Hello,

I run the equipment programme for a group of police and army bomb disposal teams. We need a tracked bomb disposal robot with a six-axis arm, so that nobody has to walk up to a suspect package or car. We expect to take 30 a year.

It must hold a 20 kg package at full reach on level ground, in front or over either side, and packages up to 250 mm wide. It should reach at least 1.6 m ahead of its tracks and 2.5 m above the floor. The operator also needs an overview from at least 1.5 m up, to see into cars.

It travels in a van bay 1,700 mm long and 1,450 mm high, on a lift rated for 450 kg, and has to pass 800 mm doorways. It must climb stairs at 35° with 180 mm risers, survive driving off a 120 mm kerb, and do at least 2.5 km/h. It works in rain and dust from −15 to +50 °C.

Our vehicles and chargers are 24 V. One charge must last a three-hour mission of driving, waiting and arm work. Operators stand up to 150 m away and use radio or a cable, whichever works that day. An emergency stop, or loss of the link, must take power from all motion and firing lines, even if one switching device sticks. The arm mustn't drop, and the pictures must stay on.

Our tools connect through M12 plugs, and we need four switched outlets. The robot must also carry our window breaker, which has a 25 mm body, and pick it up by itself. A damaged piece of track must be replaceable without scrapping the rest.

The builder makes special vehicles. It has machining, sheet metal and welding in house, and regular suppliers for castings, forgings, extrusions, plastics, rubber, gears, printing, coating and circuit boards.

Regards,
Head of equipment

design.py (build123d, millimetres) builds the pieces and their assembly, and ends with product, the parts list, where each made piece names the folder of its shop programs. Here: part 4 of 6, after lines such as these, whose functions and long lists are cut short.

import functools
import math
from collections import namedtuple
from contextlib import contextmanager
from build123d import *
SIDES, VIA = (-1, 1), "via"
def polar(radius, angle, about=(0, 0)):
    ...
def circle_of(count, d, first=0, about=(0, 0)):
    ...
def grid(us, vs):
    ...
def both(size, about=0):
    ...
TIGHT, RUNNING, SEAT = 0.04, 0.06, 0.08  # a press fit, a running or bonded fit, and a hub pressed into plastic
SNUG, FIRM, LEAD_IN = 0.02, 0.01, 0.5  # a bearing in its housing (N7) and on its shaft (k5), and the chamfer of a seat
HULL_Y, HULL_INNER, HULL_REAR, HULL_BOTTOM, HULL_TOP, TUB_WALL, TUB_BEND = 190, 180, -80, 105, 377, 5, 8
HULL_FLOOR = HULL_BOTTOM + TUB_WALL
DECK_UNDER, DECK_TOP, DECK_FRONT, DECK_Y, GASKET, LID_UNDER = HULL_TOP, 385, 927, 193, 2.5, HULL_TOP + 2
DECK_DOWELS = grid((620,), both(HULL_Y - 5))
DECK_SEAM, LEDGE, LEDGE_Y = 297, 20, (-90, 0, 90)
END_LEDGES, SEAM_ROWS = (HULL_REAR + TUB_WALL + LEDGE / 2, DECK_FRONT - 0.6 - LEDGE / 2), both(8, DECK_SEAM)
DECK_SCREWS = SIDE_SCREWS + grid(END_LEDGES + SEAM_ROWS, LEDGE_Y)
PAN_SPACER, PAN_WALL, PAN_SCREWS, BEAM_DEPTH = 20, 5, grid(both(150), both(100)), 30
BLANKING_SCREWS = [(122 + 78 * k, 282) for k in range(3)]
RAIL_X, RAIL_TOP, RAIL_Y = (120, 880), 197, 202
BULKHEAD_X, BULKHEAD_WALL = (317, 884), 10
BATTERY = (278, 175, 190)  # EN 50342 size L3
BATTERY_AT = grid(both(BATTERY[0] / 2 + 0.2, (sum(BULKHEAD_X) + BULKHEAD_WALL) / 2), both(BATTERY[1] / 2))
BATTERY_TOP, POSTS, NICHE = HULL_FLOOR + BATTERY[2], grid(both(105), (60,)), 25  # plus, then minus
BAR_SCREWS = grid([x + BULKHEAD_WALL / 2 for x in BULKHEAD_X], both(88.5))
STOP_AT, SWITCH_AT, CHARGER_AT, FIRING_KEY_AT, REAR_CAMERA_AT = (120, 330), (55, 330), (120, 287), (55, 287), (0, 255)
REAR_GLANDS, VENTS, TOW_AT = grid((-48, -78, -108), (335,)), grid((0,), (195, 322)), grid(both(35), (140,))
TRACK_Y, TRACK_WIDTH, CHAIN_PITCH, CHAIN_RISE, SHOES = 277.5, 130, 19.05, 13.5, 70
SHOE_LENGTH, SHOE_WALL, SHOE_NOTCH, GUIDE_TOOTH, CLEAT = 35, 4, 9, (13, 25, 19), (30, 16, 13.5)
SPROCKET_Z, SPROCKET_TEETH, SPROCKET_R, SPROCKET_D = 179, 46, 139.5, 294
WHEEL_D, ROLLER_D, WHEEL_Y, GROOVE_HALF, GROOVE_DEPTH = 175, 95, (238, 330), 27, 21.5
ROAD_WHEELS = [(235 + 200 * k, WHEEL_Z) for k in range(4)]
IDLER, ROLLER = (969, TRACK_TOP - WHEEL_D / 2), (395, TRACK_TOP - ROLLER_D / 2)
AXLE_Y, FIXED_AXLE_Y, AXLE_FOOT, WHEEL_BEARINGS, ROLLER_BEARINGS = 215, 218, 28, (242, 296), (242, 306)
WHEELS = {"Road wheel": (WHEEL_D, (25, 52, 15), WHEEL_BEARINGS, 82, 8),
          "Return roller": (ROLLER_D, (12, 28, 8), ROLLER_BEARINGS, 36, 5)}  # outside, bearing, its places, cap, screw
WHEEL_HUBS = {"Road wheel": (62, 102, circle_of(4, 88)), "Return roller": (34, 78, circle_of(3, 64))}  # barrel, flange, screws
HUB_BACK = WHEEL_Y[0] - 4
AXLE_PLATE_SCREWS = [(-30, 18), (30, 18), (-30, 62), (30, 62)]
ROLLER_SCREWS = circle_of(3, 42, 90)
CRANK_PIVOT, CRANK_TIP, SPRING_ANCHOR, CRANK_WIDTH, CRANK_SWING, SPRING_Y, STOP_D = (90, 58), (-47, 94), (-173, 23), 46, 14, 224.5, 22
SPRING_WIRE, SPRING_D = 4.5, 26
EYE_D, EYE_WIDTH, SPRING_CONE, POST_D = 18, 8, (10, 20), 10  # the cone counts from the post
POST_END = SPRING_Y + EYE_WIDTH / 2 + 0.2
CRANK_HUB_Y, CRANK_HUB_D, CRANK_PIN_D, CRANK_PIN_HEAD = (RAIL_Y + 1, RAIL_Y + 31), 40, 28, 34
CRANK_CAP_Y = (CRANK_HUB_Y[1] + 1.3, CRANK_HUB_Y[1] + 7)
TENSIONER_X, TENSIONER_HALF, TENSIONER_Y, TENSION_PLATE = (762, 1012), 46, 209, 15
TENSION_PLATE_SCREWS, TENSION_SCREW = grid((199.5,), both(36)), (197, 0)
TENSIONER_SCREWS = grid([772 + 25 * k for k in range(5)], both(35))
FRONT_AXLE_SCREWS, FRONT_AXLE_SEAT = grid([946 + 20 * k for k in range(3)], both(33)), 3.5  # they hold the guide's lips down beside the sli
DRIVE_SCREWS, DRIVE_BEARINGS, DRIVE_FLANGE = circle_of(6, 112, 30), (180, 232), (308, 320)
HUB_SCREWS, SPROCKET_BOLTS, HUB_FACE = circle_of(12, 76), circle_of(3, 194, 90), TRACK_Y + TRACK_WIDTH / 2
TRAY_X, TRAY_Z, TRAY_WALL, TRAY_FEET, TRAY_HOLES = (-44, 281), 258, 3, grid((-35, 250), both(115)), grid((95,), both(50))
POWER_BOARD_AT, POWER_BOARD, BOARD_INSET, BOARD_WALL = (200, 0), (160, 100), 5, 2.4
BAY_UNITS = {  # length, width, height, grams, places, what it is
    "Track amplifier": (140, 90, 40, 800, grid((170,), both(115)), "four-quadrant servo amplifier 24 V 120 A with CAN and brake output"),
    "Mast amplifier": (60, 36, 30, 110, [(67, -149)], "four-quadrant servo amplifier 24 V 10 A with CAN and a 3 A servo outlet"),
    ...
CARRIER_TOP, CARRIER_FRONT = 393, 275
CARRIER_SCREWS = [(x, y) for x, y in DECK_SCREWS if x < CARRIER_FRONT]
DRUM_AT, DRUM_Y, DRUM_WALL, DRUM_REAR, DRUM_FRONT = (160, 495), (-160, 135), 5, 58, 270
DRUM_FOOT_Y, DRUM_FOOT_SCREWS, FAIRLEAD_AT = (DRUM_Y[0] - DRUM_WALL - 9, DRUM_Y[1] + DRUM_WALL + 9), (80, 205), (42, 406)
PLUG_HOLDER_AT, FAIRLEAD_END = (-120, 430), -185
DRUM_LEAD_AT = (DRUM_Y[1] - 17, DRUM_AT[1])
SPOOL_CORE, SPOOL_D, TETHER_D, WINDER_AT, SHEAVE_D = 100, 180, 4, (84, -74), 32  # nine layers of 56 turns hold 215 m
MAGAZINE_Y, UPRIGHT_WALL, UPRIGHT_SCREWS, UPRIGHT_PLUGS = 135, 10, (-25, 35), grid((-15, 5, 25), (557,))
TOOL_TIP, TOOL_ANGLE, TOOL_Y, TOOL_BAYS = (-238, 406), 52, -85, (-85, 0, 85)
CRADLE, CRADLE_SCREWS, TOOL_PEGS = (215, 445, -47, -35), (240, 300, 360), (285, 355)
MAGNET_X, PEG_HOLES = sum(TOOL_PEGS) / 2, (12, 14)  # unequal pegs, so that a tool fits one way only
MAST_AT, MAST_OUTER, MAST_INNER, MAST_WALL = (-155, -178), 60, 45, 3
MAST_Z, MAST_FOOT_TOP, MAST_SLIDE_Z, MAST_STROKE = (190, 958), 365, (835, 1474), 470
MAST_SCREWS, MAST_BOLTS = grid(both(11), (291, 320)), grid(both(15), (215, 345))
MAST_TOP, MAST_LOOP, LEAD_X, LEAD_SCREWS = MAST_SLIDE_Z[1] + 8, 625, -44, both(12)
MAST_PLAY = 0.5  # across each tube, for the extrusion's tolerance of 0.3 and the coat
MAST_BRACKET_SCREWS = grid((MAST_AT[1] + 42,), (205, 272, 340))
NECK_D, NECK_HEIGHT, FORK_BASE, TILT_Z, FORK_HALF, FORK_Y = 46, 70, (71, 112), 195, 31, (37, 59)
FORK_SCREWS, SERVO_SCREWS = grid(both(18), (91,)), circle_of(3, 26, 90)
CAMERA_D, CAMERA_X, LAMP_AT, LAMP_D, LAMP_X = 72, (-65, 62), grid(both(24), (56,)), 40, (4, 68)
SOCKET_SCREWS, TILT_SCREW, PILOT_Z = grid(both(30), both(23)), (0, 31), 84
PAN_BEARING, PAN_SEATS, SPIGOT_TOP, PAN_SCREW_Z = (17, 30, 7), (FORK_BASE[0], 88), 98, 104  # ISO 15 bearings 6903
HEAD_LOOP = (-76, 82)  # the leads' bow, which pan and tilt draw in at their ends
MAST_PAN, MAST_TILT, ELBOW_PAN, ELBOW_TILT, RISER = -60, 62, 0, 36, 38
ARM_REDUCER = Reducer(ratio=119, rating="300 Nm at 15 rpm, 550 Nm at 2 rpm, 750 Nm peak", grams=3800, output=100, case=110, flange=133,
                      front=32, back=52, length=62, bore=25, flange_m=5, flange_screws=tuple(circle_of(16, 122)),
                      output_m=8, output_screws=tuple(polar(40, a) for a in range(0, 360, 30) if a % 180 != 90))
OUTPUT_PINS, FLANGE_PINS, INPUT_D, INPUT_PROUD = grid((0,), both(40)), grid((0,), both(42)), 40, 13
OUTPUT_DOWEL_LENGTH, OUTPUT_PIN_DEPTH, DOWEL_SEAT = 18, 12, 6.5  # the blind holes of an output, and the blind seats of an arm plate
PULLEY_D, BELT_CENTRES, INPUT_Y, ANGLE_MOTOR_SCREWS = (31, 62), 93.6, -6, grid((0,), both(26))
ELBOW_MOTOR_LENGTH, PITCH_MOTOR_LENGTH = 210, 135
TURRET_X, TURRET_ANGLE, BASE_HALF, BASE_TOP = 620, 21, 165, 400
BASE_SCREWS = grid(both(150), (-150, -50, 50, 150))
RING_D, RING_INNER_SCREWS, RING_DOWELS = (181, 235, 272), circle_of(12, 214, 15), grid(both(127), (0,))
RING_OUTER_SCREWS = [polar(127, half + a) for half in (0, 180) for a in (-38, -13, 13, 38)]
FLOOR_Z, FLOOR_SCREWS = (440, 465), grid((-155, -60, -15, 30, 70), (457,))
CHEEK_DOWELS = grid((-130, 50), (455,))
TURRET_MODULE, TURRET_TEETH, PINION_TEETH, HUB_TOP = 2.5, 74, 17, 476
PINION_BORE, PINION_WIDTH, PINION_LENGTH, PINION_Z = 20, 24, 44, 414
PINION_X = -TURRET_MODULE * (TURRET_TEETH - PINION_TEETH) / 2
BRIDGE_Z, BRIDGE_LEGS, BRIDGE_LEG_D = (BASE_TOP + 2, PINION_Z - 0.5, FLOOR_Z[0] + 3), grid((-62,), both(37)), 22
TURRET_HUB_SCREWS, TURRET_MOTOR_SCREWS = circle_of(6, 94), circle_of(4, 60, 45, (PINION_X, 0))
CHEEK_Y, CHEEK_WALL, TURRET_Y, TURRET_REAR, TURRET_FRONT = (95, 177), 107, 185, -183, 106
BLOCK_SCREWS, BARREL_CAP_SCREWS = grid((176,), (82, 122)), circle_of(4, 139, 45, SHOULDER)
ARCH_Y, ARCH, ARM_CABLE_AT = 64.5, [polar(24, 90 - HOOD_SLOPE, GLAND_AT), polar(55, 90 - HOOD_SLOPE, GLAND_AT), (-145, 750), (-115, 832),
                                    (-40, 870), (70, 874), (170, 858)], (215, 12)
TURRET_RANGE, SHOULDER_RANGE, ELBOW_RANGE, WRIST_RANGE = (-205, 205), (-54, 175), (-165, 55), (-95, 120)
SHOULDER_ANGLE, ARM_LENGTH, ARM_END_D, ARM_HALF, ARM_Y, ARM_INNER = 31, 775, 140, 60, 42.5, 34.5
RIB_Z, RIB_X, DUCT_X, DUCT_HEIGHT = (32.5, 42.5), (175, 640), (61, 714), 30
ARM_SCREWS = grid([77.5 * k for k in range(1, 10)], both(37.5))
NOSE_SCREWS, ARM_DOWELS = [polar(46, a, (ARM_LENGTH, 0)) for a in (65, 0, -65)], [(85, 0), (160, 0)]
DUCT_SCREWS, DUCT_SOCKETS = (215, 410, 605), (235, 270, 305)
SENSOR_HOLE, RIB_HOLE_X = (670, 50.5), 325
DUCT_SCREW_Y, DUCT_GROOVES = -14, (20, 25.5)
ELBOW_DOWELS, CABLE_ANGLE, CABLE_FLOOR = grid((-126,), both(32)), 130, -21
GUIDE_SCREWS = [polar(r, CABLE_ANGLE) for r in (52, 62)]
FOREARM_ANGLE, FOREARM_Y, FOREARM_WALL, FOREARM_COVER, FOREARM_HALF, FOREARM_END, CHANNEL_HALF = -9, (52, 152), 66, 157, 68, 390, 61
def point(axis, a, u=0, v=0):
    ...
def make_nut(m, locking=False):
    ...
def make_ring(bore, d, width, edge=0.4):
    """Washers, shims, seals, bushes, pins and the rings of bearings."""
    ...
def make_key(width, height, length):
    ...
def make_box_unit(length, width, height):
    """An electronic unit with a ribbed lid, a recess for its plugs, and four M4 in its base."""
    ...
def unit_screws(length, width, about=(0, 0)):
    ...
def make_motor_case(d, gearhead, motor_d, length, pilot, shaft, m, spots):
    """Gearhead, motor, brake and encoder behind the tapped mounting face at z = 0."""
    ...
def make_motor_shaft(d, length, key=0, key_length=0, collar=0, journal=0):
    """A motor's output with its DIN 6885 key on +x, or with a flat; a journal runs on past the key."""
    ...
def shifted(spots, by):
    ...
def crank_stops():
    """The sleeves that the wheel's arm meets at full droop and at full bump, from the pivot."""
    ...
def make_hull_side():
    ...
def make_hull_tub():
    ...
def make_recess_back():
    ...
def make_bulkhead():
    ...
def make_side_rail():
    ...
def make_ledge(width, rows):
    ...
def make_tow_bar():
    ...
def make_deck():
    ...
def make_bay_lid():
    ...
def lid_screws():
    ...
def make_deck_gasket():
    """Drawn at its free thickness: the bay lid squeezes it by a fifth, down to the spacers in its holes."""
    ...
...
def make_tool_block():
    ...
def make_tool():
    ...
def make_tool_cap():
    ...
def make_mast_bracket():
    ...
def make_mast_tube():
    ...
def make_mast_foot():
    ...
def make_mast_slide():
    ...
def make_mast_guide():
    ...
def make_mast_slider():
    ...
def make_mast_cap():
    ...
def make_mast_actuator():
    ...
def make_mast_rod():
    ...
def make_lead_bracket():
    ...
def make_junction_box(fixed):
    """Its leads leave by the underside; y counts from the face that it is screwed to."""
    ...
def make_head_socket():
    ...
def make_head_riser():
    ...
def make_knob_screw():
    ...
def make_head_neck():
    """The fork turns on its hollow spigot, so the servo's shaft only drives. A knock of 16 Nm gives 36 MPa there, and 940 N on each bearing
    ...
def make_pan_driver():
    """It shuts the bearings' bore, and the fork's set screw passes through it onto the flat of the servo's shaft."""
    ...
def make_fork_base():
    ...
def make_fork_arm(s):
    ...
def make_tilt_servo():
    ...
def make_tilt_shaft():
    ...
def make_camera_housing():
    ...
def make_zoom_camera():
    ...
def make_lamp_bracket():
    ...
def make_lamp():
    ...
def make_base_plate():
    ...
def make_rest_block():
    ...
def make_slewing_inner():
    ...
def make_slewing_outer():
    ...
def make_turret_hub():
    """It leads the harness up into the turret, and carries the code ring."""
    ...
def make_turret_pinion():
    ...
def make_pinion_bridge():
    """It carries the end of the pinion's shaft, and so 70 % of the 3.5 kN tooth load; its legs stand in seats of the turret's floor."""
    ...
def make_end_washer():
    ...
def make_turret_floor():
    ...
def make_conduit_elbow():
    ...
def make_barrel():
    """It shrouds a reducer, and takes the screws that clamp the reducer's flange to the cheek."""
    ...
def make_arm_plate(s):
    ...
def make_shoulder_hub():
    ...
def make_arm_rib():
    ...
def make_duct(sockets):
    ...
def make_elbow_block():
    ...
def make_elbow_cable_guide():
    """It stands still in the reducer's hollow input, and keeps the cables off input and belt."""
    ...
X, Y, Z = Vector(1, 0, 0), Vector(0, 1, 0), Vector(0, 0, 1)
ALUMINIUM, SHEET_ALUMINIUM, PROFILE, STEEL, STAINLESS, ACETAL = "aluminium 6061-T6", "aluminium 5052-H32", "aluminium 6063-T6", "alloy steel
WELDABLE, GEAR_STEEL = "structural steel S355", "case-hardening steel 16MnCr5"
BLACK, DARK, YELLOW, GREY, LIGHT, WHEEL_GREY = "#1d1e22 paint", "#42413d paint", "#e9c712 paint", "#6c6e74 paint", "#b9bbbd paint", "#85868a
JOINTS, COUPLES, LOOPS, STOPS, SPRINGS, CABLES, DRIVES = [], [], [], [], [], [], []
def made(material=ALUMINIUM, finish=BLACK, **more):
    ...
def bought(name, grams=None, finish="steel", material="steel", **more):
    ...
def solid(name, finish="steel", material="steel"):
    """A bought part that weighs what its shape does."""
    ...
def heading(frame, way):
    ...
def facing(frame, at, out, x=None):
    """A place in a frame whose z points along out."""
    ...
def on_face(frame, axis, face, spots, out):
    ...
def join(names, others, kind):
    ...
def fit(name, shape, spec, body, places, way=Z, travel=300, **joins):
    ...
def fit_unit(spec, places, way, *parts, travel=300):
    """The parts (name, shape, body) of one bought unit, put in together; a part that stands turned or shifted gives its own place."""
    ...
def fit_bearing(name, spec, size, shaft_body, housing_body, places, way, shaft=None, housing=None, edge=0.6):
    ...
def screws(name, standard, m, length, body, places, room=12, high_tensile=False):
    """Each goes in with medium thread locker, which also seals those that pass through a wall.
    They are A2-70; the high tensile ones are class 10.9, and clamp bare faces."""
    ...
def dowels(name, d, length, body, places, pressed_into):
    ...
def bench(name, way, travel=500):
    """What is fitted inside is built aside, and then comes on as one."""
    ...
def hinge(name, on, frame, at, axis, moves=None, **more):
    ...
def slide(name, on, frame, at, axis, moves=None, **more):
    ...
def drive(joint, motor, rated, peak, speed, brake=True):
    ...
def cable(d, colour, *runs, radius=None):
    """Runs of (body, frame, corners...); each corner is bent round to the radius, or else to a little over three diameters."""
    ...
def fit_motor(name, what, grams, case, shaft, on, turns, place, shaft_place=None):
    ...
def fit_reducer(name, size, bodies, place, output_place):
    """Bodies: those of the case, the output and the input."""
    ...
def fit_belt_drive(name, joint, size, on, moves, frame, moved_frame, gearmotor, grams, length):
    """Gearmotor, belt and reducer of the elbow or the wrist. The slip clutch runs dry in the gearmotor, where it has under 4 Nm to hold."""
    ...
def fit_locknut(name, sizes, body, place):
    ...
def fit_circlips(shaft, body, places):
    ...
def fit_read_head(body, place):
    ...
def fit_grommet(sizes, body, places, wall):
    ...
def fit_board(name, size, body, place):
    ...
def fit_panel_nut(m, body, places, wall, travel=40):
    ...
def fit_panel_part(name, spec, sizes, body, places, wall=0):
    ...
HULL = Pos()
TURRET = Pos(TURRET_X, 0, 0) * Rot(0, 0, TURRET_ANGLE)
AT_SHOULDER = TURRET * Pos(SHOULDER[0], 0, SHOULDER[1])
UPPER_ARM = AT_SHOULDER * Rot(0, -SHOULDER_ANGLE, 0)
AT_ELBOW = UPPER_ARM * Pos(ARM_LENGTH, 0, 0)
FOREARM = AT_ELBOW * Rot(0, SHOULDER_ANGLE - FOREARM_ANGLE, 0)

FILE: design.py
CONDUIT_ELBOW = facing(UPPER_ARM, point("y", ARM_Y, *ARM_CABLE_AT), Y, point("y", 0, *polar(1, -SHOULDER_ANGLE - 12)))
MAST = Pos(*MAST_AT, 0)
TOOL = Pos(TOOL_TIP[0], 0, TOOL_TIP[1]) * Rot(0, -TOOL_ANGLE, 0)
GLAND, GLAND_SIZES = bought("cable gland M20", 25, "black plastic", "PA6"), (20, 26, 6, 23, 16, 11, 13)
BELT = solid("toothed belt AT5-340, 10 wide", "black rubber", "rubber")


def outboard(s, at, y=0):
    """A place on side s whose z points outward."""
    return facing(HULL, (at[0], s * y, at[1]), s * Y, X)


def plate_on(s, y, wall, at=(0, 0)):
    """Where a flat plate lies that stands out from y on side s."""
    return Pos(at[0], y if s > 0 else -y - wall, at[1])


def build_hull():
    """MIG-welded tub with sides, rails, bulkheads and ledges, drilled and powder coated as one."""
    sheet = made(SHEET_ALUMINIUM, YELLOW)
    tub = fit("Hull tub", make_hull_tub(), sheet, "hull", HULL)
    walls = fit("Bulkhead", make_bulkhead(), sheet, "hull", [Pos(x + BULKHEAD_WALL / 2, 0, 0) for x in BULKHEAD_X], weld=tub)
    for s in SIDES:
        side = fit("Hull side", make_hull_side(), sheet, "hull", plate_on(s, HULL_INNER, HULL_Y - HULL_INNER), s * Y, weld=tub)
        join(walls, side, "weld")
        fit("Side rail", make_side_rail(), made(ALUMINIUM, YELLOW), "hull", plate_on(s, HULL_Y, RAIL_Y - HULL_Y), s * Y, weld=side)
        fit("Recess back", make_recess_back(), sheet, "hull", plate_on(s, HULL_INNER - 3, 3), Z, weld=side)
    ledges = fit("End ledge", make_ledge(LEDGE, (0,)), made(ALUMINIUM, YELLOW), "hull", [Pos(x, 0, HULL_TOP) for x in END_LEDGES], weld=tub)
    ledges += fit("Seam ledge", make_ledge(LEDGE + 8, both(8)), made(ALUMINIUM, YELLOW), "hull", Pos(DECK_SEAM, 0, HULL_TOP))
    for side in ("Hull side-1", "Hull side-2"):
        join(ledges, side, "weld")
    fit("Tow bar", make_tow_bar(), made(WELDABLE, "zinc steel"), "hull", Pos(HULL_REAR + TUB_WALL, 0, 0), X, 100)
    fit("Tow eye", make_eye_bolt(), bought("eye bolt DIN 580 M12", 180, "zinc steel"), "hull", on_face(HULL, "x", HULL_REAR, TOW_AT, -1))
    fit("Mast bracket", make_mast_bracket(), made(), "hull", MAST, -X)
    screws("Mast bracket screw", "ISO4762", 8, 20, "hull", on_face(HULL, "x", HULL_REAR + TUB_WALL, MAST_BRACKET_SCREWS, 1), 60)


def fit_wheel(name, body, carrier, place):
    """A wheel on a hub with two sealed bearings, held by its cap and one screw."""
    _, size, seats, _, m = WHEELS[name]
    bearing, length, edge = (bought("ball bearing 6205-2RS C3 25x52x15", 128), 30, 1) if name == "Road wheel" else (bought("BEARING 6001"), 25, 0.6)
    with bench(body, heading(place, Z)):
        hub = fit(f"{name} hub", make_wheel_hub(name), made(finish="anodised aluminium"), body, place)
        wheel = fit(name, make_wheel(name), made(ACETAL, WHEEL_GREY), body, place, press=hub)
        screws("Wheel hub screw", "ISO10642", 5, 16, body, on_face(place, "z", HUB_BACK, WHEEL_HUBS[name][2], -1))
        for seat, way in zip(seats, (-Z, Z)):
            fit_bearing(f"{name} bearing", bearing, size, carrier, body, place * Pos(0, 0, seat), way, housing=hub, edge=edge)
    fit(f"{name} cap", make_wheel_cap(name), made(finish="#3c3e44 paint"), carrier, place)
    screws(f"{name} screw", "ISO10642", m, length, carrier, [place * Pos(0, 0, WHEEL_Y[1])], high_tensile=True)
    hinge(body, carrier, place, (0, 0, TRACK_Y), Z if heading(place, Z).Y > 0 else -Z)
    return wheel

def build_running_gear(s):
    side, out = "left" if s > 0 else "right", s * Y
    track, axle_at, rail = f"{side} track", outboard(s, (0, SPROCKET_Z)), f"Side rail-{1 + (s > 0)}"
    outside = lambda y, spots: on_face(HULL, "y", s * y, spots, s)
    zinc, weldment, wall = made(STEEL, "zinc steel"), made(WELDABLE, DARK), f"Hull side-{1 + (s > 0)}"
    motor = fit_unit(bought("right-angle geared motor 24 V 750 W 50:1 with spring brake and encoder", 11500, "black paint"), axle_at,
                     [(14, 0, 0), (0, 0, 300)],
                     ("Track gearmotor", make_track_motor(), "hull"),
                     ("Track gearmotor output", make_hollow_output(56, 38.05, 90.1, 165, 10, 22.3, 6), track))
    with bench(f"{side} drive", out):
        housing = fit("Drive housing", make_drive_housing(), made(), "hull", axle_at)
        for seat, way in zip(DRIVE_BEARINGS, (-Z, Z)):
            if way == Z:
                fit("Drive spacer", make_drive_spacer(), made(WELDABLE, "blackened steel"), track, axle_at)
            fit_bearing("Drive bearing", bought("ball bearing 6208-2RS 40x80x18", 370), (40, 80, 18), track, "hull",
                        axle_at * Pos(0, 0, seat), way, housing=housing)
        fit("Drive seal", make_ring(50, 80, 8), bought("double-lip shaft seal 50x80x8", 35, "black rubber", "rubber NBR"), "hull",
            axle_at * Pos(0, 0, 253), press=housing)
        fit("Drive shaft", make_drive_shaft(), made(STEEL, "steel"), track, axle_at)
        fit("Drive shim", make_ring(40.1, 50, 1, 0), solid("shim ring DIN 988 40x50x1"), track, axle_at * Pos(0, 0, DRIVE_BEARINGS[0] - 1), -Z)
        fit_locknut("Drive nut", (40, 1.5, 58, 11), track, axle_at * Pos(0, 0, DRIVE_BEARINGS[0] - 12))  # 80 Nm
        fit("Drive key", make_key(10, 8, 56), solid("parallel key DIN 6885 10x8x56"), track, axle_at * Pos(14, 0, 106), X)
    screws("Drive housing screw", "ISO4762", 8, 35, "hull", on_face(axle_at, "z", HULL_Y + 12, DRIVE_SCREWS, 1))
    wheel_at = axle_at * Rot(0, 0, 90 + 90 * s)
    with bench(f"{side} sprocket", out):
        fit("Sprocket hub", make_sprocket_hub(), made(finish="#77787c paint"), track, wheel_at)
        middle, disc_spec = wheel_at * Pos(0, 0, TRACK_Y), made(finish="#74756e paint")
        fit("Sprocket disc", make_sprocket_disc(), disc_spec, track, middle, -Z)
        ring = fit("Sprocket ring", make_sprocket_ring(), made("wear steel 450 HB", "#74756e paint"), track, middle, -Z)
        fit("Sprocket disc", make_sprocket_disc(), disc_spec, track, middle * Rot(0, 180, 0))
        screws("Sprocket bolt", "ISO4762", 12, 110, track, on_face(middle, "z", 48.5, SPROCKET_BOLTS, 1))
        fit("Sprocket nut", make_nut(12), bought("ISO4032 M12"), track, on_face(middle, "z", -40.5, SPROCKET_BOLTS, -1), Z, 40)
    screws("Hub screw", "ISO10642", 6, 35, track, on_face(wheel_at, "z", HUB_FACE, HUB_SCREWS, 1))
    hinge(track, "hull", HULL, (0, s * TRACK_Y, SPROCKET_Z), Y)
    drive(track, motor, 100, 260, 345)  # 37 A rated and 96 A at the peak; a slope of 45 degrees asks 200 Nm
    screws("Blanking screw", "ISO4026", 6, 8, "hull", outside(HULL_Y, BLANKING_SCREWS))
    roller_at = outboard(s, ROLLER) * Rot(0, 0, 90 + 90 * s)
    fit("Roller axle", make_roller_axle(), zinc, "hull", roller_at)
    screws("Roller axle screw", "ISO4762", 6, 16, "hull", on_face(roller_at, "z", HULL_Y + 8, ROLLER_SCREWS, 1))
    wheels = {f"{side} roller": fit_wheel("Return roller", f"{side} roller", "hull", roller_at)}
    tension = Pos(0, 0, IDLER[1]) * Rot(90 - 90 * s, 0, 0)
    with bench(f"{side} tensioner", out):
        carriage = fit("Tension slide", make_tension_slide(), weldment, "hull", tension * Pos(IDLER[0], 0, 0))
        fit("Wheel axle", make_wheel_axle(AXLE_Y), weldment, "hull", outboard(s, IDLER), weld=carriage)
        fit("Tension guide", make_tension_guide(), made(finish="#3a3a38 paint"), "hull", tension, -X)
        fit("Tension plate", make_tension_plate(), made(WELDABLE, "zinc steel"), "hull", tension * Pos(TENSIONER_X[1], 0, 0), X)
        screws("Tension plate screw", "ISO4017", 8, 25, "hull", on_face(tension, "x", TENSIONER_X[1] + TENSION_PLATE, TENSION_PLATE_SCREWS, 1))
        screws("Tension screw", "ISO4762", 8, 50, "hull", on_face(tension, "x", TENSIONER_X[1] + TENSION_PLATE, [TENSION_SCREW], 1))  # 21 of take-up
    screws("Tension guide screw", "ISO4762", 6, 22, "hull", on_face(tension, "y", TENSIONER_Y - 5, TENSIONER_SCREWS, 1))
    screws("Axle plate screw", "ISO4762", 8, 25, "hull", on_face(tension, "y", TENSIONER_Y - FRONT_AXLE_SEAT, FRONT_AXLE_SCREWS, 1))
    carriers = {}
    for k, at in enumerate(ROAD_WHEELS):
        carriers[k] = crank = f"{side} crank {k}" if k in (1, 2) else "hull"
        pivot = shifted([at], CRANK_PIVOT)[0]
        if crank == "hull":
            with bench(f"{side} axle {k + 1}", out):
                arm = fit("Axle plate", make_axle_plate(), weldment, crank, plate_on(s, RAIL_Y, FIXED_AXLE_Y - RAIL_Y, at))
                fit("Fixed axle", make_wheel_axle(FIXED_AXLE_Y), weldment, crank, outboard(s, at), weld=arm)
            screws("Axle plate screw", "ISO4762", 8, 25, "hull", outside(FIXED_AXLE_Y, shifted(AXLE_PLATE_SCREWS, at)))
            continue
        washer = ("Crank washer", make_ring(28.1, CRANK_HUB_D, 1, 0), solid("bronze thrust washer 28x40x1", "bronze", "phosphor bronze"), crank)
        pin = fit("Crank pin", make_crank_pin(), made(STAINLESS, "steel"), "hull", outboard(s, pivot), -Z, 70, press=rail)
        join(pin, wall, "press")
        fit(*washer, outboard(s, pivot, RAIL_Y))
        with bench(f"{side} axle {k + 1}", out):
            arm = fit("Bell crank", make_bell_crank(), weldment, crank, plate_on(s, AXLE_Y - 12, 12, pivot))
            fit("Wheel axle", make_wheel_axle(AXLE_Y), weldment, crank, outboard(s, at), weld=arm)
            hub = fit("Crank hub", make_crank_hub(), weldment, crank, outboard(s, pivot), weld=arm)
            fit("Crank bush", make_ring(CRANK_PIN_D, 32, 30), solid("PTFE-lined bronze bush 28x32x30", "bronze", "phosphor bronze"), crank,
                outboard(s, pivot, CRANK_HUB_Y[0]), press=hub)
            fit("Crank post", make_spring_post(AXLE_Y - 12, AXLE_Y), zinc, crank, outboard(s, shifted([pivot], CRANK_TIP)[0]), press=arm)
        fit(*washer, outboard(s, pivot, CRANK_HUB_Y[1]))
        fit("Crank cap", make_crank_cap(), made(STAINLESS, "steel"), "hull", outboard(s, pivot))
        screws("Crank screw", "ISO4762", 12, 20, "hull", outside(CRANK_CAP_Y[1], [pivot]))
        stops = fit("Crank stop", make_crank_stop(), zinc, "hull", [outboard(s, at) for at in shifted(crank_stops(), pivot)])
        screws("Crank stop screw", "ISO4762", 10, 25, "hull", outside(AXLE_Y + 1, shifted(crank_stops(), pivot)))
        anchor, tip = (point("y", s * SPRING_Y, *shifted([pivot], end)[0]) for end in (SPRING_ANCHOR, CRANK_TIP))
        post = fit("Anchor post", make_spring_post(HULL_INNER, RAIL_Y), zinc, "hull", outboard(s, (anchor.X, anchor.Z)), press=rail)
        join(post, wall, "press")
        pull, ends = (tip - anchor).normalized(), [(tip.X, tip.Z), (anchor.X, anchor.Z)]
        spring = fit("Wheel spring", make_wheel_spring(),
                     bought(f"extension spring DIN 2097 {SPRING_WIRE}x{SPRING_D}x130 between the eyes' centres (L0 140 inside them), wire DH, "
                            "20 coils, 21 N/mm, initial tension 110 N, with coned ends and swivel eyes, zinc flake coated", 215, "#33343a steel", "spring steel"),
                     "hull", facing(HULL, anchor, pull, out.cross(pull)), Y, 150)
        fit_circlips(POST_D, [crank, "hull"], outside(POST_END + 0.05, ends))
        SPRINGS.append({"copy": spring[0], "from": ["hull", tuple(anchor)], "to": [crank, tuple(tip)]})
        hinge(crank, "hull", HULL, point("y", s * (AXLE_Y - 6), *pivot), Y, range=[0, CRANK_SWING])
        STOPS.extend({"joint": crank, "at": swing, "between": [arm[0], stop]} for swing, stop in zip((0, CRANK_SWING), stops))
    for k, at in enumerate([*ROAD_WHEELS, IDLER]):
        body = f"{side} wheel {k + 1}"
        wheels[body] = fit_wheel("Road wheel", body, carriers.get(k, "hull"), outboard(s, at))
    # Each shoe is welded to the two loose plates of an outer link. That weldment takes its cleat in the press, and is then pinned to the inner links.
    # A damaged one is changed by pushing out its two pins.
    chain = fit("Track chain", make_track_chain(),
                bought(f"stainless roller chain ISO 606 12B-1 with K1 attachments, in loose links, {2 * SHOES * CHAIN_PITCH:.0f} mm long", 4000, "steel",
                       STAINLESS), "hull", Pos(0, s * TRACK_Y, 0), "wound")
    links = [Pos(0, s * TRACK_Y, 0) * at * Pos(0, 0, CHAIN_RISE) for at in chain_places(SHOES)]
    shoes = fit("Track shoe", make_track_shoe(), made(STAINLESS, "steel"), "hull", links, Z, 25, weld=chain)
    fit("Track cleat", make_track_cleat(), made("rubber NR", "#45443f rubber"), "hull", [at * Pos(0, 0, SHOE_WALL) for at in links], Z,
        10, overmould=shoes)
    COUPLES.extend({"follows": body, "drive": track, "between": [wheel[0], ring[0]], "belt": chain[0]} for body, wheel in wheels.items())


def build_power_bay():
    for s in SIDES:
        fit("Battery liner", make_battery_liner(), made("rubber EPDM", "black rubber"), "hull",
            plate_on(s, BATTERY[1], HULL_INNER - BATTERY[1]), -s * Y, 100, glue=f"Hull side-{1 + (s > 0)}")
    for x, y in BATTERY_AT:
        place = Pos(x, y, HULL_FLOOR) * Rot(0, 0, 180 * (y > 0))
        battery = fit("Battery", make_battery(), bought("sealed lead-gel battery 12 V 56 Ah, size L3", 21000, "#8d9094 plastic", "PP"), "hull", place)
        for post, fused in zip(on_face(place, "z", BATTERY[2] - NICHE, POSTS, 1), (y < 0, False)):
            name, what = (("Fused pole clamp", bought("pole clamp with 150 A fuse and insulating cover", 140, "red plastic", "PA6")) if fused else
                          ("Pole clamp", bought("pole clamp with insulating cover", 90, "black plastic", "PA6")))
            fit(name, make_pole_clamp(), what, "hull", post, clamp=battery)
    fit("Battery bar", make_battery_bar(), made(finish="aluminium"), "hull", [Pos(0, y, BATTERY_TOP) for _, y in BAR_SCREWS[:2]])
    screws("Battery bar screw", "ISO4762", 5, 30, "hull", on_face(HULL, "z", BATTERY_TOP + 15, BAR_SCREWS, 1))  # tightened to 1 Nm
    fit("Tray buffer", make_buffer(), bought("rubber buffer 20x15 M6", 15, "black rubber", "rubber NR"), "hull",
        on_face(HULL, "z", TRAY_Z - 15, TRAY_FEET, 1))
    tray = Pos(0, 0, TRAY_Z)
    with bench("electronics", Z):
        plate = fit("Electronics tray", make_tray(), made(SHEET_ALUMINIUM, "aluminium"), "hull", tray)
        fit_grommet((30, 24, 6), "hull", on_face(tray, "z", TRAY_WALL, TRAY_HOLES, 1), plate)
        for name, (length, width, height, grams, places, what) in BAY_UNITS.items():
            fit(name, make_box_unit(length, width, height),
                bought(what, grams, "#2d4f86 paint" if "amplifier" in name else "black plastic", ALUMINIUM), "hull",
                [tray * Pos(*at, TRAY_WALL) for at in places])
            screws("Unit screw", "ISO4762", 4, 10, "hull",
                   on_face(tray, "z", 0, [at for place in places for at in unit_screws(length, width, place)], -1))
        fit_board("Power board", POWER_BOARD, "hull", tray * Pos(*POWER_BOARD_AT, TRAY_WALL))
    screws("Tray screw", "ISO4762", 6, 10, "hull", on_face(tray, "z", TRAY_WALL, TRAY_FEET, 1))
    rear = lambda spots: on_face(HULL, "x", HULL_REAR, spots, -1)
    fit_panel_part("Stop button", bought("emergency stop button 22 mm, two contacts, 24 V 6 A", 70, "red plastic", "PA6"),
                   (22, 28, 14, 40, 14, 35), "hull", rear([STOP_AT]), TUB_WALL)
    fit_panel_part("Main switch", bought("battery master switch 24 V 250 A", 180, "black plastic", "PA6"), (22, 36, 8, 14, 22, 40), "hull",
                   rear([SWITCH_AT]), TUB_WALL)
    fit_panel_part("Charging socket", bought("charging socket 24 V 20 A with fuse and cap", 60, "black plastic", "PA6"),
                   (22, 34, 8, 28, 12, 25), "hull", rear([CHARGER_AT]), TUB_WALL)
    fit_panel_part("Rear camera", bought("driving camera 12 V with LED ring", 90, "black paint", ALUMINIUM), (22, 34, 14, 20, 3, 25),
                   "hull", rear([REAR_CAMERA_AT]), TUB_WALL)
    fit_panel_part("Firing key switch", bought("key switch 22 mm, two poles, 24 V 6 A", 60, "nickel", "PA6"), (22, 30, 8, 14, 10, 30), "hull",
                   rear([FIRING_KEY_AT]), TUB_WALL)
    fit_panel_part("Hull vent", bought("splash-proof labyrinth vent M50, 15 cm2 free", 45, "black plastic", "PA6"), (50, 58, 6, 54, 12, 11), "hull",
                   rear(VENTS), TUB_WALL)  # a low inlet and a high outlet for the batteries' gas, to IEC 62485-2
    fit_panel_part("Cable gland", GLAND, GLAND_SIZES, "hull", rear(REAR_GLANDS), TUB_WALL)


def build_deck():
    """The lid opens the electronics bay; the deck lifts off the batteries with the turret on it, once the harness is unplugged there.
    The deck is dowelled and screwed hard to the hull's rim.
    Like the base plate, drive housings and roller axles it is bedded on flange sealant, which isn't drawn"""
    dowels("Deck dowel", 5, 20, "hull", on_face(HULL, "z", HULL_TOP - 12, DECK_DOWELS, 1), ["Hull side-1", "Hull side-2"])
    base = Pos(TURRET_X, 0, 0)
    with bench("turret base", Z):
        fit("Base plate", make_base_plate(), made(), "hull", base)
        fit("Turret hub", make_turret_hub(), made(finish="aluminium"), "hull", base, -Z)
        screws("Turret hub screw", "ISO10642", 6, 25, "hull", on_face(base, "z", BASE_TOP, TURRET_HUB_SCREWS, 1))
        fit_unit(bought("four-point slewing ring 181x272x40, sealed, with internal gear, module 2.5, 74 teeth", 7700, "blackened steel"), base, Z,
                 ("Slewing ring inner", make_slewing_inner(), "hull"), ("Slewing ring outer", make_slewing_outer(), "turret", TURRET))
        screws("Slewing ring screw", "ISO10642", 8, 30, "hull", on_face(base, "z", DECK_TOP, RING_INNER_SCREWS, -1))
        dowels("Ring dowel", 8, 30, "turret", on_face(TURRET, "z", FLOOR_Z[0] - 14, RING_DOWELS, 1), "Slewing ring outer-1")
        fit("Rest block", make_rest_block(), made(), "hull", base * Pos(0, 0, BASE_TOP))
        screws("Rest block screw", "ISO4762", 5, 22, "hull", on_face(base, "z", BASE_TOP + 12, BLOCK_SCREWS, 1))
        fit("Deck", make_deck(), made(SHEET_ALUMINIUM, YELLOW), "hull", HULL, -Z)
        fit("Deck beam", make_deck_beam(), made(ALUMINIUM, "aluminium"), "hull", [base * Pos(x, 0, DECK_UNDER) for x, _ in BASE_SCREWS[::4]], -Z)
        screws("Base screw", "ISO4762", 8, 30, "hull", on_face(base, "z", BASE_TOP - 8.5, BASE_SCREWS, 1))
        pan_z = DECK_UNDER - BEAM_DEPTH - PAN_SPACER
        fit("Pan spacer", make_ring(5.3, 10, PAN_SPACER, 0), bought("spacer sleeve 5.3x10x20", 3, "aluminium", ALUMINIUM), "hull",
            on_face(base, "z", pan_z, PAN_SCREWS, 1), -Z, 40)
        fit("Cable pan", make_cable_pan(), made("PP", "white plastic"), "hull", base * Pos(0, 0, pan_z - PAN_WALL), -Z)
        screws("Pan screw", "ISO7380", 5, 35, "hull", on_face(base, "z", pan_z - PAN_WALL, PAN_SCREWS, -1))
    fit("Deck gasket", make_deck_gasket(), made("rubber EPDM", "black rubber"), "hull", Pos(0, 0, HULL_TOP))
    fit("Lid spacer", make_ring(5.3, 8, LID_UNDER - HULL_TOP, 0), solid("stainless spacer ring 5.3x8x2"), "hull",
        on_face(HULL, "z", HULL_TOP, lid_screws(), 1), Z, 20)
    fit("Bay lid", make_bay_lid(), made(SHEET_ALUMINIUM, YELLOW), "hull", HULL)
    screws("Deck screw", "ISO10642", 5, 20, "hull", on_face(HULL, "z", DECK_TOP, [at for at in DECK_SCREWS if at not in CARRIER_SCREWS], 1))


def build_rear_deck():
    with bench("carrier", Z):
        fit("Carrier", make_carrier(), made(), "hull", HULL)
        fit("Magazine upright", make_magazine_upright(), made(), "hull", [Pos(0, y, 0) for y in both(MAGAZINE_Y)])
        screws("Upright screw", "ISO10642", 5, 18, "hull", on_face(HULL, "z", DECK_TOP, upright_screws(), -1))
        for s in SIDES:
            screws("Strap plug", "ISO7380", 5, 6, "hull", on_face(HULL, "y", s * (MAGAZINE_Y + UPRIGHT_WALL / 2), UPRIGHT_PLUGS, s))
    screws("Carrier screw", "ISO10642", 5, 25, "hull", on_face(HULL, "z", CARRIER_TOP, CARRIER_SCREWS, 1))
    with bench("cable drum", heading(Rot(0, 45, 0), Z)):
        hood = fit("Drum hood", make_drum_hood(), made(SHEET_ALUMINIUM), "hull", HULL)
        for s, y, foot in zip(SIDES, (DRUM_Y[0] - DRUM_WALL, DRUM_Y[1]), DRUM_FOOT_Y):
            side = fit("Drum side", make_drum_side(), made(SHEET_ALUMINIUM), "hull", Pos(0, y, 0), s * Y, weld=hood)
            fit("Drum foot", make_drum_foot(), made(SHEET_ALUMINIUM), "hull", Pos(0, foot, CARRIER_TOP), s * Y, weld=side)
        fit_panel_part("Plug holder", bought("holder M16 for the tether's plug", 20, "#d9722c plastic", "PA6"), (16, 24, 14, 13, 50, 8), "hull",
                       on_face(HULL, "x", DRUM_FRONT, [PLUG_HOLDER_AT], 1), 2)
        outlet = on_face(HULL, "x", DRUM_REAR, [FAIRLEAD_AT], -1)
        seat = fit_panel_part("Fairlead seat", bought("push-in bulkhead fitting M16 for tube 12", 25, "black plastic", "PA6"),
                              (16, 24, 8, 20, 12, 8, 12), "hull", outlet, 2)
        fit_grommet((14, 9, 5), "hull", on_face(HULL, "x", DRUM_REAR, [DRUM_LEAD_AT], -1), hood)
        reel = Pos(DRUM_AT[0], 0, DRUM_AT[1])
        winch = fit_unit(bought("cable reel with geared hub motor 24 V 80 W, slip clutch, encoder, level wind, rotary joint and 200 m of fibre tether",
                                5400, "black plastic", "PA6"), reel, -Z, ("Reel axle", make_reel_axle(), "hull"), ("Reel spool", make_reel_spool(), "reel"))
        for s, y in zip(SIDES, DRUM_Y):
            screws("Reel screw", "ISO7380", 8, 16, "hull", on_face(reel, "y", y + s * DRUM_WALL, [(0, 0), WINDER_AT], s))
        hinge("reel", "hull", reel, (0, 0, 0), Y)
        drive("reel", winch, 3, 4, 960, False)  # it winds in at 3 km/h on the bare core, and pulls 35 N on the full spool
    screws("Drum foot screw", "ISO4762", 5, 12, "hull", on_face(HULL, "z", CARRIER_TOP + 5, grid(DRUM_FOOT_SCREWS, DRUM_FOOT_Y), 1))
    fit("Fairlead", make_ring(8, 12, DRUM_REAR - FAIRLEAD_END, 0.8), solid("springy polyamide guide tube 12x8", "black plastic", "PA6"), "hull", outlet,
        press=seat)  # it pays the tether out behind the tracks
    cradle = fit("Magazine cradle", make_magazine_cradle(), made(finish="#34363b paint"), "hull", TOOL)
    for s in SIDES:
        screws("Cradle screw", "ISO7380", 5, 20, "hull",
               on_face(TOOL, "y", s * (MAGAZINE_Y + UPRIGHT_WALL / 2), grid(CRADLE_SCREWS, (sum(CRADLE[2:]) / 2,)), s))
    for name, x, d in zip(("Tool peg", "Large tool peg"), TOOL_PEGS, PEG_HOLES):
        fit(name, make_tool_peg(d), made("stainless steel 303", "steel"), "hull", [TOOL * Pos(x, y, 0) for y in TOOL_BAYS], press=cradle)
    fit("Tool magnet", make_ring(0, 19.9, 6), bought("pot magnet 20x6, 140 N", 15, "nickel"), "hull",
        on_face(TOOL, "z", CRADLE[3], grid((MAGNET_X,), TOOL_BAYS), -1), -Z, glue=cradle)
    bay = TOOL * Pos(0, TOOL_Y, 0)
    with bench("tool", heading(TOOL, Z)):
        fit("Tool block", make_tool_block(), made(), "tool", bay)
        keeper_at = facing(bay, (MAGNET_X, 0, CRADLE[3] + 4), -Z)
        fit("Tool keeper", make_end_washer(), solid("shaft end washer 28x4 M6"), "tool", keeper_at)
        screws("Keeper screw", "ISO10642", 6, 12, "tool", [keeper_at * Pos(0, 0, 4)])
        tool = fit("Tool", make_tool(), bought("spring-loaded window breaker", 1900, "blackened steel"), "tool", bay, X, 420)
        screws("Tool screw", "ISO4762", 8, 20, "tool", on_face(bay, "y", -32.45, grid((310, 336), (0,)), -1))
        fit("Tool cap", make_tool_cap(), solid("push-on guard cap 25", "#5b93d6 rubber", "rubber"), "tool", bay, -X, press=tool)
    slide("tool", "hull", bay, (TOOL_PEGS[0], 0, CRADLE[3]), Z, range=[0, 40], loose=True)  # the magnet holds it on its pegs until the gripper lifts it


def fit_head(name, on, frame, pan, tilt, riser=0):
    """A pan and tilt head with zoom camera and two lamps, in its socket."""
    fork_at = frame * Rot(0, 0, pan)
    eye = fork_at * Pos(0, 0, TILT_Z) * Rot(0, tilt, 0)
    fork, camera = f"{name} pan", f"{name} tilt"
    if riser:
        fit("Head riser", make_head_riser(), made(), on, frame * Pos(0, 0, -4 - riser))
    fit("Head socket", make_head_socket(), made(finish="#34363b paint"), on, frame)
    screws("Riser screw" if riser else "Socket screw", "ISO4762", 5, 65 if riser else 28, on, on_face(frame, "z", 16, SOCKET_SCREWS, 1))
    with bench(f"{name} head", heading(frame, Z)):
        neck = fit("Head neck", make_head_neck(), made(), on, frame)
        pan_servo = fit_motor("Pan servo", "geared servo motor 24 V 3 Nm with position sensor", 140,
                              make_motor_case(33, 14, 24, 46, 14, 8, 3, tuple(SERVO_SCREWS)), make_motor_shaft(7.98, 43, 0, 10), on, fork,
                              frame * Pos(0, 0, NECK_HEIGHT - 5), fork_at * Pos(0, 0, NECK_HEIGHT - 5) * Rot(0, 0, 180))
        screws("Servo screw", "ISO10642", 3, 10, on, on_face(frame, "z", NECK_HEIGHT, SERVO_SCREWS, 1))
        with bench(f"{name} fork base", heading(frame, Z), 80):
            base = fit("Fork base", make_fork_base(), made(), fork, fork_at)
            rings = [fit_bearing("Pan bearing", bought("ball bearing 6903-2RS 17x30x7", 18), PAN_BEARING, on, fork, frame * Pos(0, 0, z), way,
                                 housing=base, edge=0.3)[0] for z, way in zip(PAN_SEATS, (-Z, Z))]
        join(rings[0] + rings[1], neck, "glue")  # a sliding fit with retaining compound, so that nothing is pressed through the balls
        fit_circlips(PAN_BEARING[0], on, [frame * Pos(0, 0, PAN_SEATS[1] + PAN_BEARING[2] + 0.05)])
        fit("Pan driver", make_pan_driver(), made(), fork, fork_at)
        screws("Fork set screw", "ISO4026", 6, 25, fork, on_face(fork_at, "x", -27.99, [(0, PAN_SCREW_Z)], -1))
        fit_panel_part("Pilot lamp", bought("LED indicator M8 24 V", 4, "#f2d75a plastic", "PC"), (8, 14, 2, 10, 3, 7), fork,
                       on_face(fork_at, "x", FORK_HALF, [(0, PILOT_Z)], 1))
        with bench(f"{name} camera", heading(frame, Z)):
            housing = fit("Camera housing", make_camera_housing(), made(), camera, eye)
            fit("Zoom camera", make_zoom_camera(), bought("colour zoom camera block 24 V with CAN, lamp outlet and balanced video output", 260, "black plastic", "ABS"), camera, eye, X)
            screws("Servo screw", "ISO10642", 3, 10, camera, on_face(eye, "x", CAMERA_X[0], grid(both(18), (0,)), -1))
            fit("Camera window", make_ring(0, 63.8, 3, 0), bought("sight glass 64x3", 24, "clear", "glass"), camera,
                on_face(eye, "x", CAMERA_X[1] - 5, [(0, 0)], 1), glue=housing)
            fit("Tilt pin", make_ring(0, 8, 20), bought("ISO2338 8x20"), camera, on_face(eye, "y", -29.5, [(0, 0)], -1), press=housing)
            fit("Lamp bracket", make_lamp_bracket(), made(), camera, eye)
            screws("Lamp bracket screw", "ISO4762", 4, 20, camera, on_face(eye, "z", 50, [(LAMP_X[0] - 5, 0)], 1))
            fit("Lamp", make_lamp(), bought("spot lamp 24 V 10 W", 120, "#26272b paint", ALUMINIUM), camera, [eye * Pos(0, *at) for at in LAMP_AT], X)
            screws("Lamp screw", "ISO4762", 5, 16, camera, on_face(eye, "x", LAMP_X[0] - 10, LAMP_AT, -1))
        fit("Fork idle arm", make_fork_arm(-1), made(), fork, fork_at, -Y)
        with bench(f"{name} tilt drive", heading(fork_at, Y)):
            fit("Fork drive arm", make_fork_arm(1), made(), fork, fork_at)
            tilt_servo = fit_unit(bought("flat geared servo motor 24 V 3 Nm with position sensor", 110, "black paint"),
                                  fork_at * Pos(0, FORK_Y[0], TILT_Z), -Y, ("Tilt servo", make_tilt_servo(), fork),
                                  ("Tilt servo shaft", make_tilt_shaft(), camera, eye * Pos(0, FORK_Y[0], 0)))
            screws("Servo screw", "ISO10642", 3, 10, fork, on_face(fork_at, "y", FORK_Y[1], shifted(SERVO_SCREWS, (0, TILT_Z)), 1))
        screws("Tilt set screw", "ISO4026", 3, 8, camera, on_face(eye, "z", -11, [TILT_SCREW], -1))
        for s in SIDES:
            screws("Fork screw", "ISO4762", 5, 25, fork, on_face(fork_at, "y", s * (FORK_Y[1] - 6), FORK_SCREWS, s))
    fit("Head knob", make_knob_screw(), bought("star knob screw M6x18 with cone point", 14, "black plastic", "PA6"), on,
        on_face(frame, "x", NECK_D / 2 - 1.5, [(0, 12)], 1), Z, 40)
    hinge(fork, on, frame, (0, 0, NECK_HEIGHT), Z, range=[-175 - pan, 175 - pan])
    hinge(camera, fork, eye, (0, 0, 0), -Y, range=[tilt - 90, tilt + 90])
    drive(fork, pan_servo, 3, 4.5, 45, False)
    drive(camera, tilt_servo, 3, 4.5, 45, False)
    arm_y, back = FORK_Y[0] + 9, CAMERA_X[0] + 21
    from_neck = lambda z: (on, frame, (0, 5, 19), (0, 5, 8), (0, 15.5, 8), (0, 15.5, z - 8), (0, 15.5, z),
                           (0, HEAD_LOOP[1], z), (*HEAD_LOOP, z))  # the plugs lie under the servo
    cable(6, "black", (on, frame, (-NECK_D / 2, 0, 42), (-15.5, 0, 42), (-15.5, 0, 8), (-4, 0, 8), (-4, 0, 19)))
    cable(4, "black", from_neck(44.5), (fork, fork_at, (-46, arm_y, 110), (-46, arm_y, TILT_Z), (-20, arm_y, TILT_Z)))
    cable(5, "black", from_neck(40), (fork, fork_at, (-52, arm_y, 110), (-52, arm_y, TILT_Z - 30)),
          (camera, eye, (CAMERA_X[0] - 20, arm_y, 0), (CAMERA_X[0] - 20, 0, -1.5), (back, 0, -1.5)))
    cable(2, "black", (fork, fork_at, (FORK_HALF - 7, 0, PILOT_Z), (19, 0, PILOT_Z), (20, 0, FORK_BASE[1] + 4), (-42, 26, FORK_BASE[1] + 4),
                       (-46, arm_y, 130)))
    for y, z in LAMP_AT:
        cable(2.5, "black", (camera, eye, (back, y / 16, 2.2), (CAMERA_X[0] - 10, y / 16, 2.2), (CAMERA_X[0] - 10, y / 2, 36),
                             (-20, 1.8 * y, 45), (LAMP_X[0] + 10, 2.1 * y, z), (LAMP_X[0] + 18, 1.8 * y, z)))

def build_mast():
    half, slim = MAST_OUTER / 2, MAST_INNER / 2
    guide_z, cap_z = MAST_Z[1] - 12, MAST_SLIDE_Z[1] - 14
    with bench("mast", Z, 400):
        fit("Mast foot", make_mast_foot(), made(finish="aluminium"), "hull", MAST)
        actuator = fit_unit(bought("tubular linear actuator 24 V 300 N, stroke 470, with end switches", 1900, "aluminium", ALUMINIUM), MAST,
                            Z, ("Mast actuator", make_mast_actuator(), "hull"), ("Mast rod", make_mast_rod(), "mast"))
        fit("Mast tube", make_mast_tube(), made(PROFILE, "#26272b paint"), "hull", MAST, Z, 1300)
        with bench("mast slide", Z, 700):
            fit("Mast slide", make_mast_slide(), made(PROFILE, "#303136 anodised aluminium"), "mast", MAST)
            fit("Mast slider", make_mast_slider(), made(ACETAL, "white plastic"), "mast", MAST * Pos(0, 0, MAST_SLIDE_Z[0]), -Z)
            screws("Slider screw", "ISO10642", 3, 8, "mast",
                   on_face(MAST, "y", MAST_WALL + MAST_PLAY / 2 - half, grid(both(15), (MAST_SLIDE_Z[0] + 12,)), -1))
        fit("Mast guide", make_mast_guide(), made(ACETAL, "black plastic"), "hull", MAST * Pos(0, 0, MAST_Z[1]), Z, 600)
        fit("Mast cap", make_mast_cap(), made(finish=GREY), "mast", MAST * Pos(0, 0, MAST_SLIDE_Z[1]))
        screws("Mast rod screw", "ISO10642", 8, 50, "mast", on_face(MAST, "z", MAST_TOP, [(0, 0)], 1))
    screws("Mast bolt", "ISO4762", 8, 30, "hull", on_face(MAST, "y", half + 15, MAST_BOLTS, 1))
    screws("Mast screw", "ISO7380", 6, 12, "hull", on_face(MAST, "y", -half, MAST_SCREWS, -1))
    box = bought("junction box IP65", 50, "#26272b plastic", "PA6")
    fit("Mast junction box", make_junction_box(True), box, "hull", MAST * Pos(0, half, guide_z), Y)
    screws("Junction box screw", "ISO4762", 3, 30, "hull",
           on_face(MAST, "y", half + 24, grid(LEAD_SCREWS, (guide_z,)), 1))  # their tips keep the guide in
    fit("Lead bracket", make_lead_bracket(), made(SHEET_ALUMINIUM, LIGHT), "mast", MAST * Pos(0, -slim - 4, cap_z), -Y)
    screws("Lead bracket screw", "ISO7380", 4, 16, "mast", on_face(MAST, "y", -slim - 4, grid(LEAD_SCREWS, (cap_z,)), -1))
    fit("Head junction box", make_junction_box(False), {**box, "bought": "small junction box IP65", "grams": 20}, "mast",
        MAST * Pos(0, -slim, cap_z), -X)
    screws("Head box screw", "ISO7380", 4, 12, "mast", on_face(MAST, "y", -slim - 4, [(LEAD_X, cap_z)], -1))
    slide("mast", "hull", MAST, (0, 0, MAST_Z[1]), Z, range=[-MAST_STROKE, 0])
    STOPS.append({"joint": "mast", "at": -MAST_STROKE, "between": ["Mast slide-1", "Mast foot-1"]})
    drive("mast", actuator, 300, 400, 25)
    fit_head("mast", "mast", MAST * Pos(0, 0, MAST_TOP + 4), MAST_PAN, MAST_TILT)


def along_y(frame, s=1):
    """Turns a frame so that z lies along its y, on side s."""
    return frame * Rot(-90 * s, 0, 0)


def along_x(frame, y=0, z=0):
    return frame * Pos(0, y, z) * Rot(0, 90, 0)


def fit_arm_side(s):
    """A plate of the upper arm on the output of its shoulder reducer; the barrel goes between them first.
    The dowels slide in, so that no press bears on the reducer's bearings, and the plate's blind seats shut them in."""
    side, size = "Left" if s > 0 else "Right", ARM_REDUCER
    fixed, moving = (along_y(frame, s) for frame in (AT_SHOULDER, UPPER_ARM))
    _, output, sleeve = fit_reducer("Shoulder reducer", size, ("turret", "upper arm", "quill"), fixed * Pos(0, 0, ARM_Y), moving * Pos(0, 0, ARM_Y))
    fit("Output dowel", make_ring(0, 8 - SNUG, OUTPUT_DOWEL_LENGTH), solid(f"dowel pin ISO 2338 8 h8 x {OUTPUT_DOWEL_LENGTH}"), "upper arm",
        on_face(moving, "z", ARM_Y + OUTPUT_PIN_DEPTH, OUTPUT_PINS, -1), Z, OUTPUT_DOWEL_LENGTH + 12)
    fit("Shoulder barrel", make_barrel(), made(), "turret", fixed, -Z)
    fit(f"{side} arm plate", make_arm_plate(s), made(), "upper arm", UPPER_ARM, -s * Y)
    screws("Output screw", "ISO4762", 8, 20, "upper arm", on_face(moving, "z", ARM_INNER, size.output_screws, -1), high_tensile=True)
    return sleeve + output


def build_upper_arm():
    """The upper arm with the shoulder's two reducers, and the elbow's drive."""
    arm = "upper arm"
    COUPLES.append({"follows": "quill", "drive": "shoulder", "ratio": -ARM_REDUCER.ratio, "between": fit_arm_side(-1), "unit": True})
    hub = fit("Shoulder hub", make_shoulder_hub(), made(), arm, UPPER_ARM, Y)
    with bench("elbow drive", heading(UPPER_ARM, Y)):
        nose = fit("Elbow block", make_elbow_block(), made(), arm, AT_ELBOW)
        motor, output = fit_belt_drive("Elbow", "elbow", ARM_REDUCER, arm, "forearm", AT_ELBOW, FOREARM, "200 W 24:1", 1700, ELBOW_MOTOR_LENGTH)
        screws("Elbow reducer screw", "ISO4762", 5, 30, arm,
               on_face(AT_ELBOW, "y", INPUT_Y + ARM_REDUCER.length - ARM_REDUCER.front, ARM_REDUCER.flange_screws, 1), 40, high_tensile=True)
        fit("Elbow cable guide", make_elbow_cable_guide(), made("PA12", "white plastic"), arm, AT_ELBOW, -Y)
        screws("Cable guide screw", "ISO10642", 3, 8, arm, on_face(AT_ELBOW, "y", CABLE_FLOOR - 2.5, GUIDE_SCREWS, -1))
    fit("Arm rib", make_arm_rib(), made(), arm, [UPPER_ARM * Rot(turn, 0, 0) * Pos(0, 0, sum(RIB_Z) / 2) for turn in (0, 180)])
    with bench("left arm side", heading(UPPER_ARM, Y)):
        fit_arm_side(1)
        fit("Conduit elbow", make_conduit_elbow(), bought("swivel conduit elbow M25, bore 20", 45, "black plastic", "PA6"), arm, CONDUIT_ELBOW)
        fit_panel_nut(25, arm, [CONDUIT_ELBOW], ARM_Y - ARM_INNER)
    dowels("Arm dowel", 12, 80, arm, on_face(UPPER_ARM, "y", -40, ARM_DOWELS, 1), hub)
    dowels("Elbow dowel", 8, 80, arm, on_face(AT_ELBOW, "y", -40, ELBOW_DOWELS, 1), nose)
    for s in SIDES:
        screws("Arm screw", "ISO10642", 5, 20, arm, on_face(UPPER_ARM, "y", s * ARM_Y, ARM_SCREWS + (NOSE_SCREWS if s < 0 else []), s))
    top, under = (UPPER_ARM * Rot(turn, 0, 0) * Pos(0, 0, RIB_Z[1]) for turn in (0, 180))
    for duct in (top, under):
        fit("Duct spacer", make_ring(4.3, 9, DUCT_HEIGHT - 3, 0), bought("spacer sleeve 4.3x9x27", 4, "aluminium", ALUMINIUM), arm,
            on_face(duct, "z", 0, grid(DUCT_SCREWS, (DUCT_SCREW_Y,)), 1), Z, 40)
    with bench("top duct", heading(top, Z), 100):
        channel = fit("Top duct", make_duct(False), made(PROFILE, "#34363b paint"), arm, top)
        fit_grommet((13, 7, 3), arm, on_face(UPPER_ARM, "y", ARM_INNER - 3.5, [SENSOR_HOLE], -1), channel)
    with bench("bottom duct", heading(under, Z), 100):
        fit("Bottom duct", make_duct(True), made(PROFILE), arm, under)
        fit_panel_part("Arm socket", bought("accessory socket M12 with cap", 22, "black plastic", "PA6"), (12, 18, 6, 15, 16, 9), arm,
                       on_face(under, "z", DUCT_HEIGHT, grid(DUCT_SOCKETS, (12,)), 1), 3)
    for duct in (top, under):
        screws("Duct screw", "ISO10642", 4, 40, arm, on_face(duct, "z", DUCT_HEIGHT, grid(DUCT_SCREWS, (DUCT_SCREW_Y,)), 1))
    fit("Elbow encoder ring", make_ring(100, 110, 5), solid("magnetic code ring 100x110", "black plastic"), "forearm",
        along_y(FOREARM) * Pos(0, 0, 46), glue=output)
    fit_read_head(arm, along_y(AT_ELBOW) * Rot(0, 0, 180) * Pos(56, 0, ARM_Y))
    hinge("elbow", arm, AT_ELBOW, (0, ARM_INNER, 0), -Y, "forearm", range=[bend + SHOULDER_ANGLE - FOREARM_ANGLE for bend in ELBOW_RANGE])
    drive("elbow", motor, 450, 585, 10)


def build_turret_drive():
    """The pinion walks round the inside of the slewing ring, greased and shut in by the ring's seals and the floor's."""
    on, ratio, base = "turret", -TURRET_TEETH / PINION_TEETH, Pos(TURRET_X, 0, 0)
    axis = TURRET * Pos(PINION_X, 0, 0)
    meshing, down = axis * Rot(0, 0, 180 + ratio * TURRET_ANGLE), Pos(0, 0, FLOOR_Z[1]) * Rot(180, 0, 0)
    with bench("turret floor", Z):
        floor = fit("Turret floor", make_turret_floor(), made(), on, TURRET)
        fit("Turret seal", make_ring(55, 70, 8), solid("shaft seal 55x70x8", "black rubber", "rubber NBR"), on, TURRET * Pos(0, 0, FLOOR_Z[0]), -Z,
            press=floor)
        for s in SIDES:
            dowels("Cheek dowel", 10, 30, on, on_face(TURRET, "y", s * (CHEEK_Y[0] - 18), CHEEK_DOWELS, s), floor)
        motor = fit_motor("Turret gearmotor", "geared motor 24 V 150 W 280:1 with slip clutch, brake and encoder", 3900,
                          make_motor_case(75, 80, 70, 152, 40, 26, 6, tuple(circle_of(4, 60, 45))),
                          make_motor_shaft(PINION_BORE - SNUG, FLOOR_Z[1] - PINION_Z, 6, PINION_LENGTH - 4, 6, 11), on, "turret pinion",
                          axis * down, meshing * down)
        screws("Turret motor screw", "ISO10642", 6, 35, on, on_face(TURRET, "z", FLOOR_Z[0], TURRET_MOTOR_SCREWS, -1))
        pinion = fit("Turret pinion", make_turret_pinion(), made(GEAR_STEEL, "steel"), "turret pinion", meshing * Pos(0, 0, PINION_Z), -Z,
                     glue=motor[1])  # keyed, with retaining compound
        with bench("pinion bridge", -Z):
            bridge = fit("Pinion bridge", make_pinion_bridge(), made(finish="aluminium"), on, TURRET)
            fit("Pinion bush", make_ring(PINION_BORE + TIGHT, 23, 10), solid("PTFE-lined bush 20x23x10", "bronze"), on,
                axis * Pos(0, 0, BRIDGE_Z[1] - 10), press=bridge)
        screws("Bridge screw", "ISO4762", 8, 50, on, on_face(TURRET, "z", BRIDGE_Z[0] + 9, BRIDGE_LEGS, -1))
    screws("Turret floor screw", "ISO4762", 10, 30, on, on_face(TURRET, "z", FLOOR_Z[1] - 10.5, RING_OUTER_SCREWS, 1))
    fit("Turret encoder ring", make_ring(55, 64, 7), solid("magnetic code ring 55x64, multi-turn", "black plastic"), "hull",
        base * Pos(0, 0, FLOOR_Z[1] + 0.5), glue="Turret hub-1")
    fit_grommet((46, 17, 10), "hull", [base * Pos(0, 0, HUB_TOP)], "Turret hub-1")
    fit_read_head(on, TURRET * Pos(33, 0, FLOOR_Z[1]))
    hinge("turret", "hull", TURRET, (0, 0, 420), Z, range=[turn - TURRET_ANGLE for turn in TURRET_RANGE])
    hinge("turret pinion", on, axis, (0, 0, FLOOR_Z[1]), Z)
    COUPLES.append({"follows": "turret pinion", "drive": "turret", "ratio": ratio, "between": [pinion[0], "Slewing ring inner-1"]})
    drive("turret", motor, 300, 390, 15)
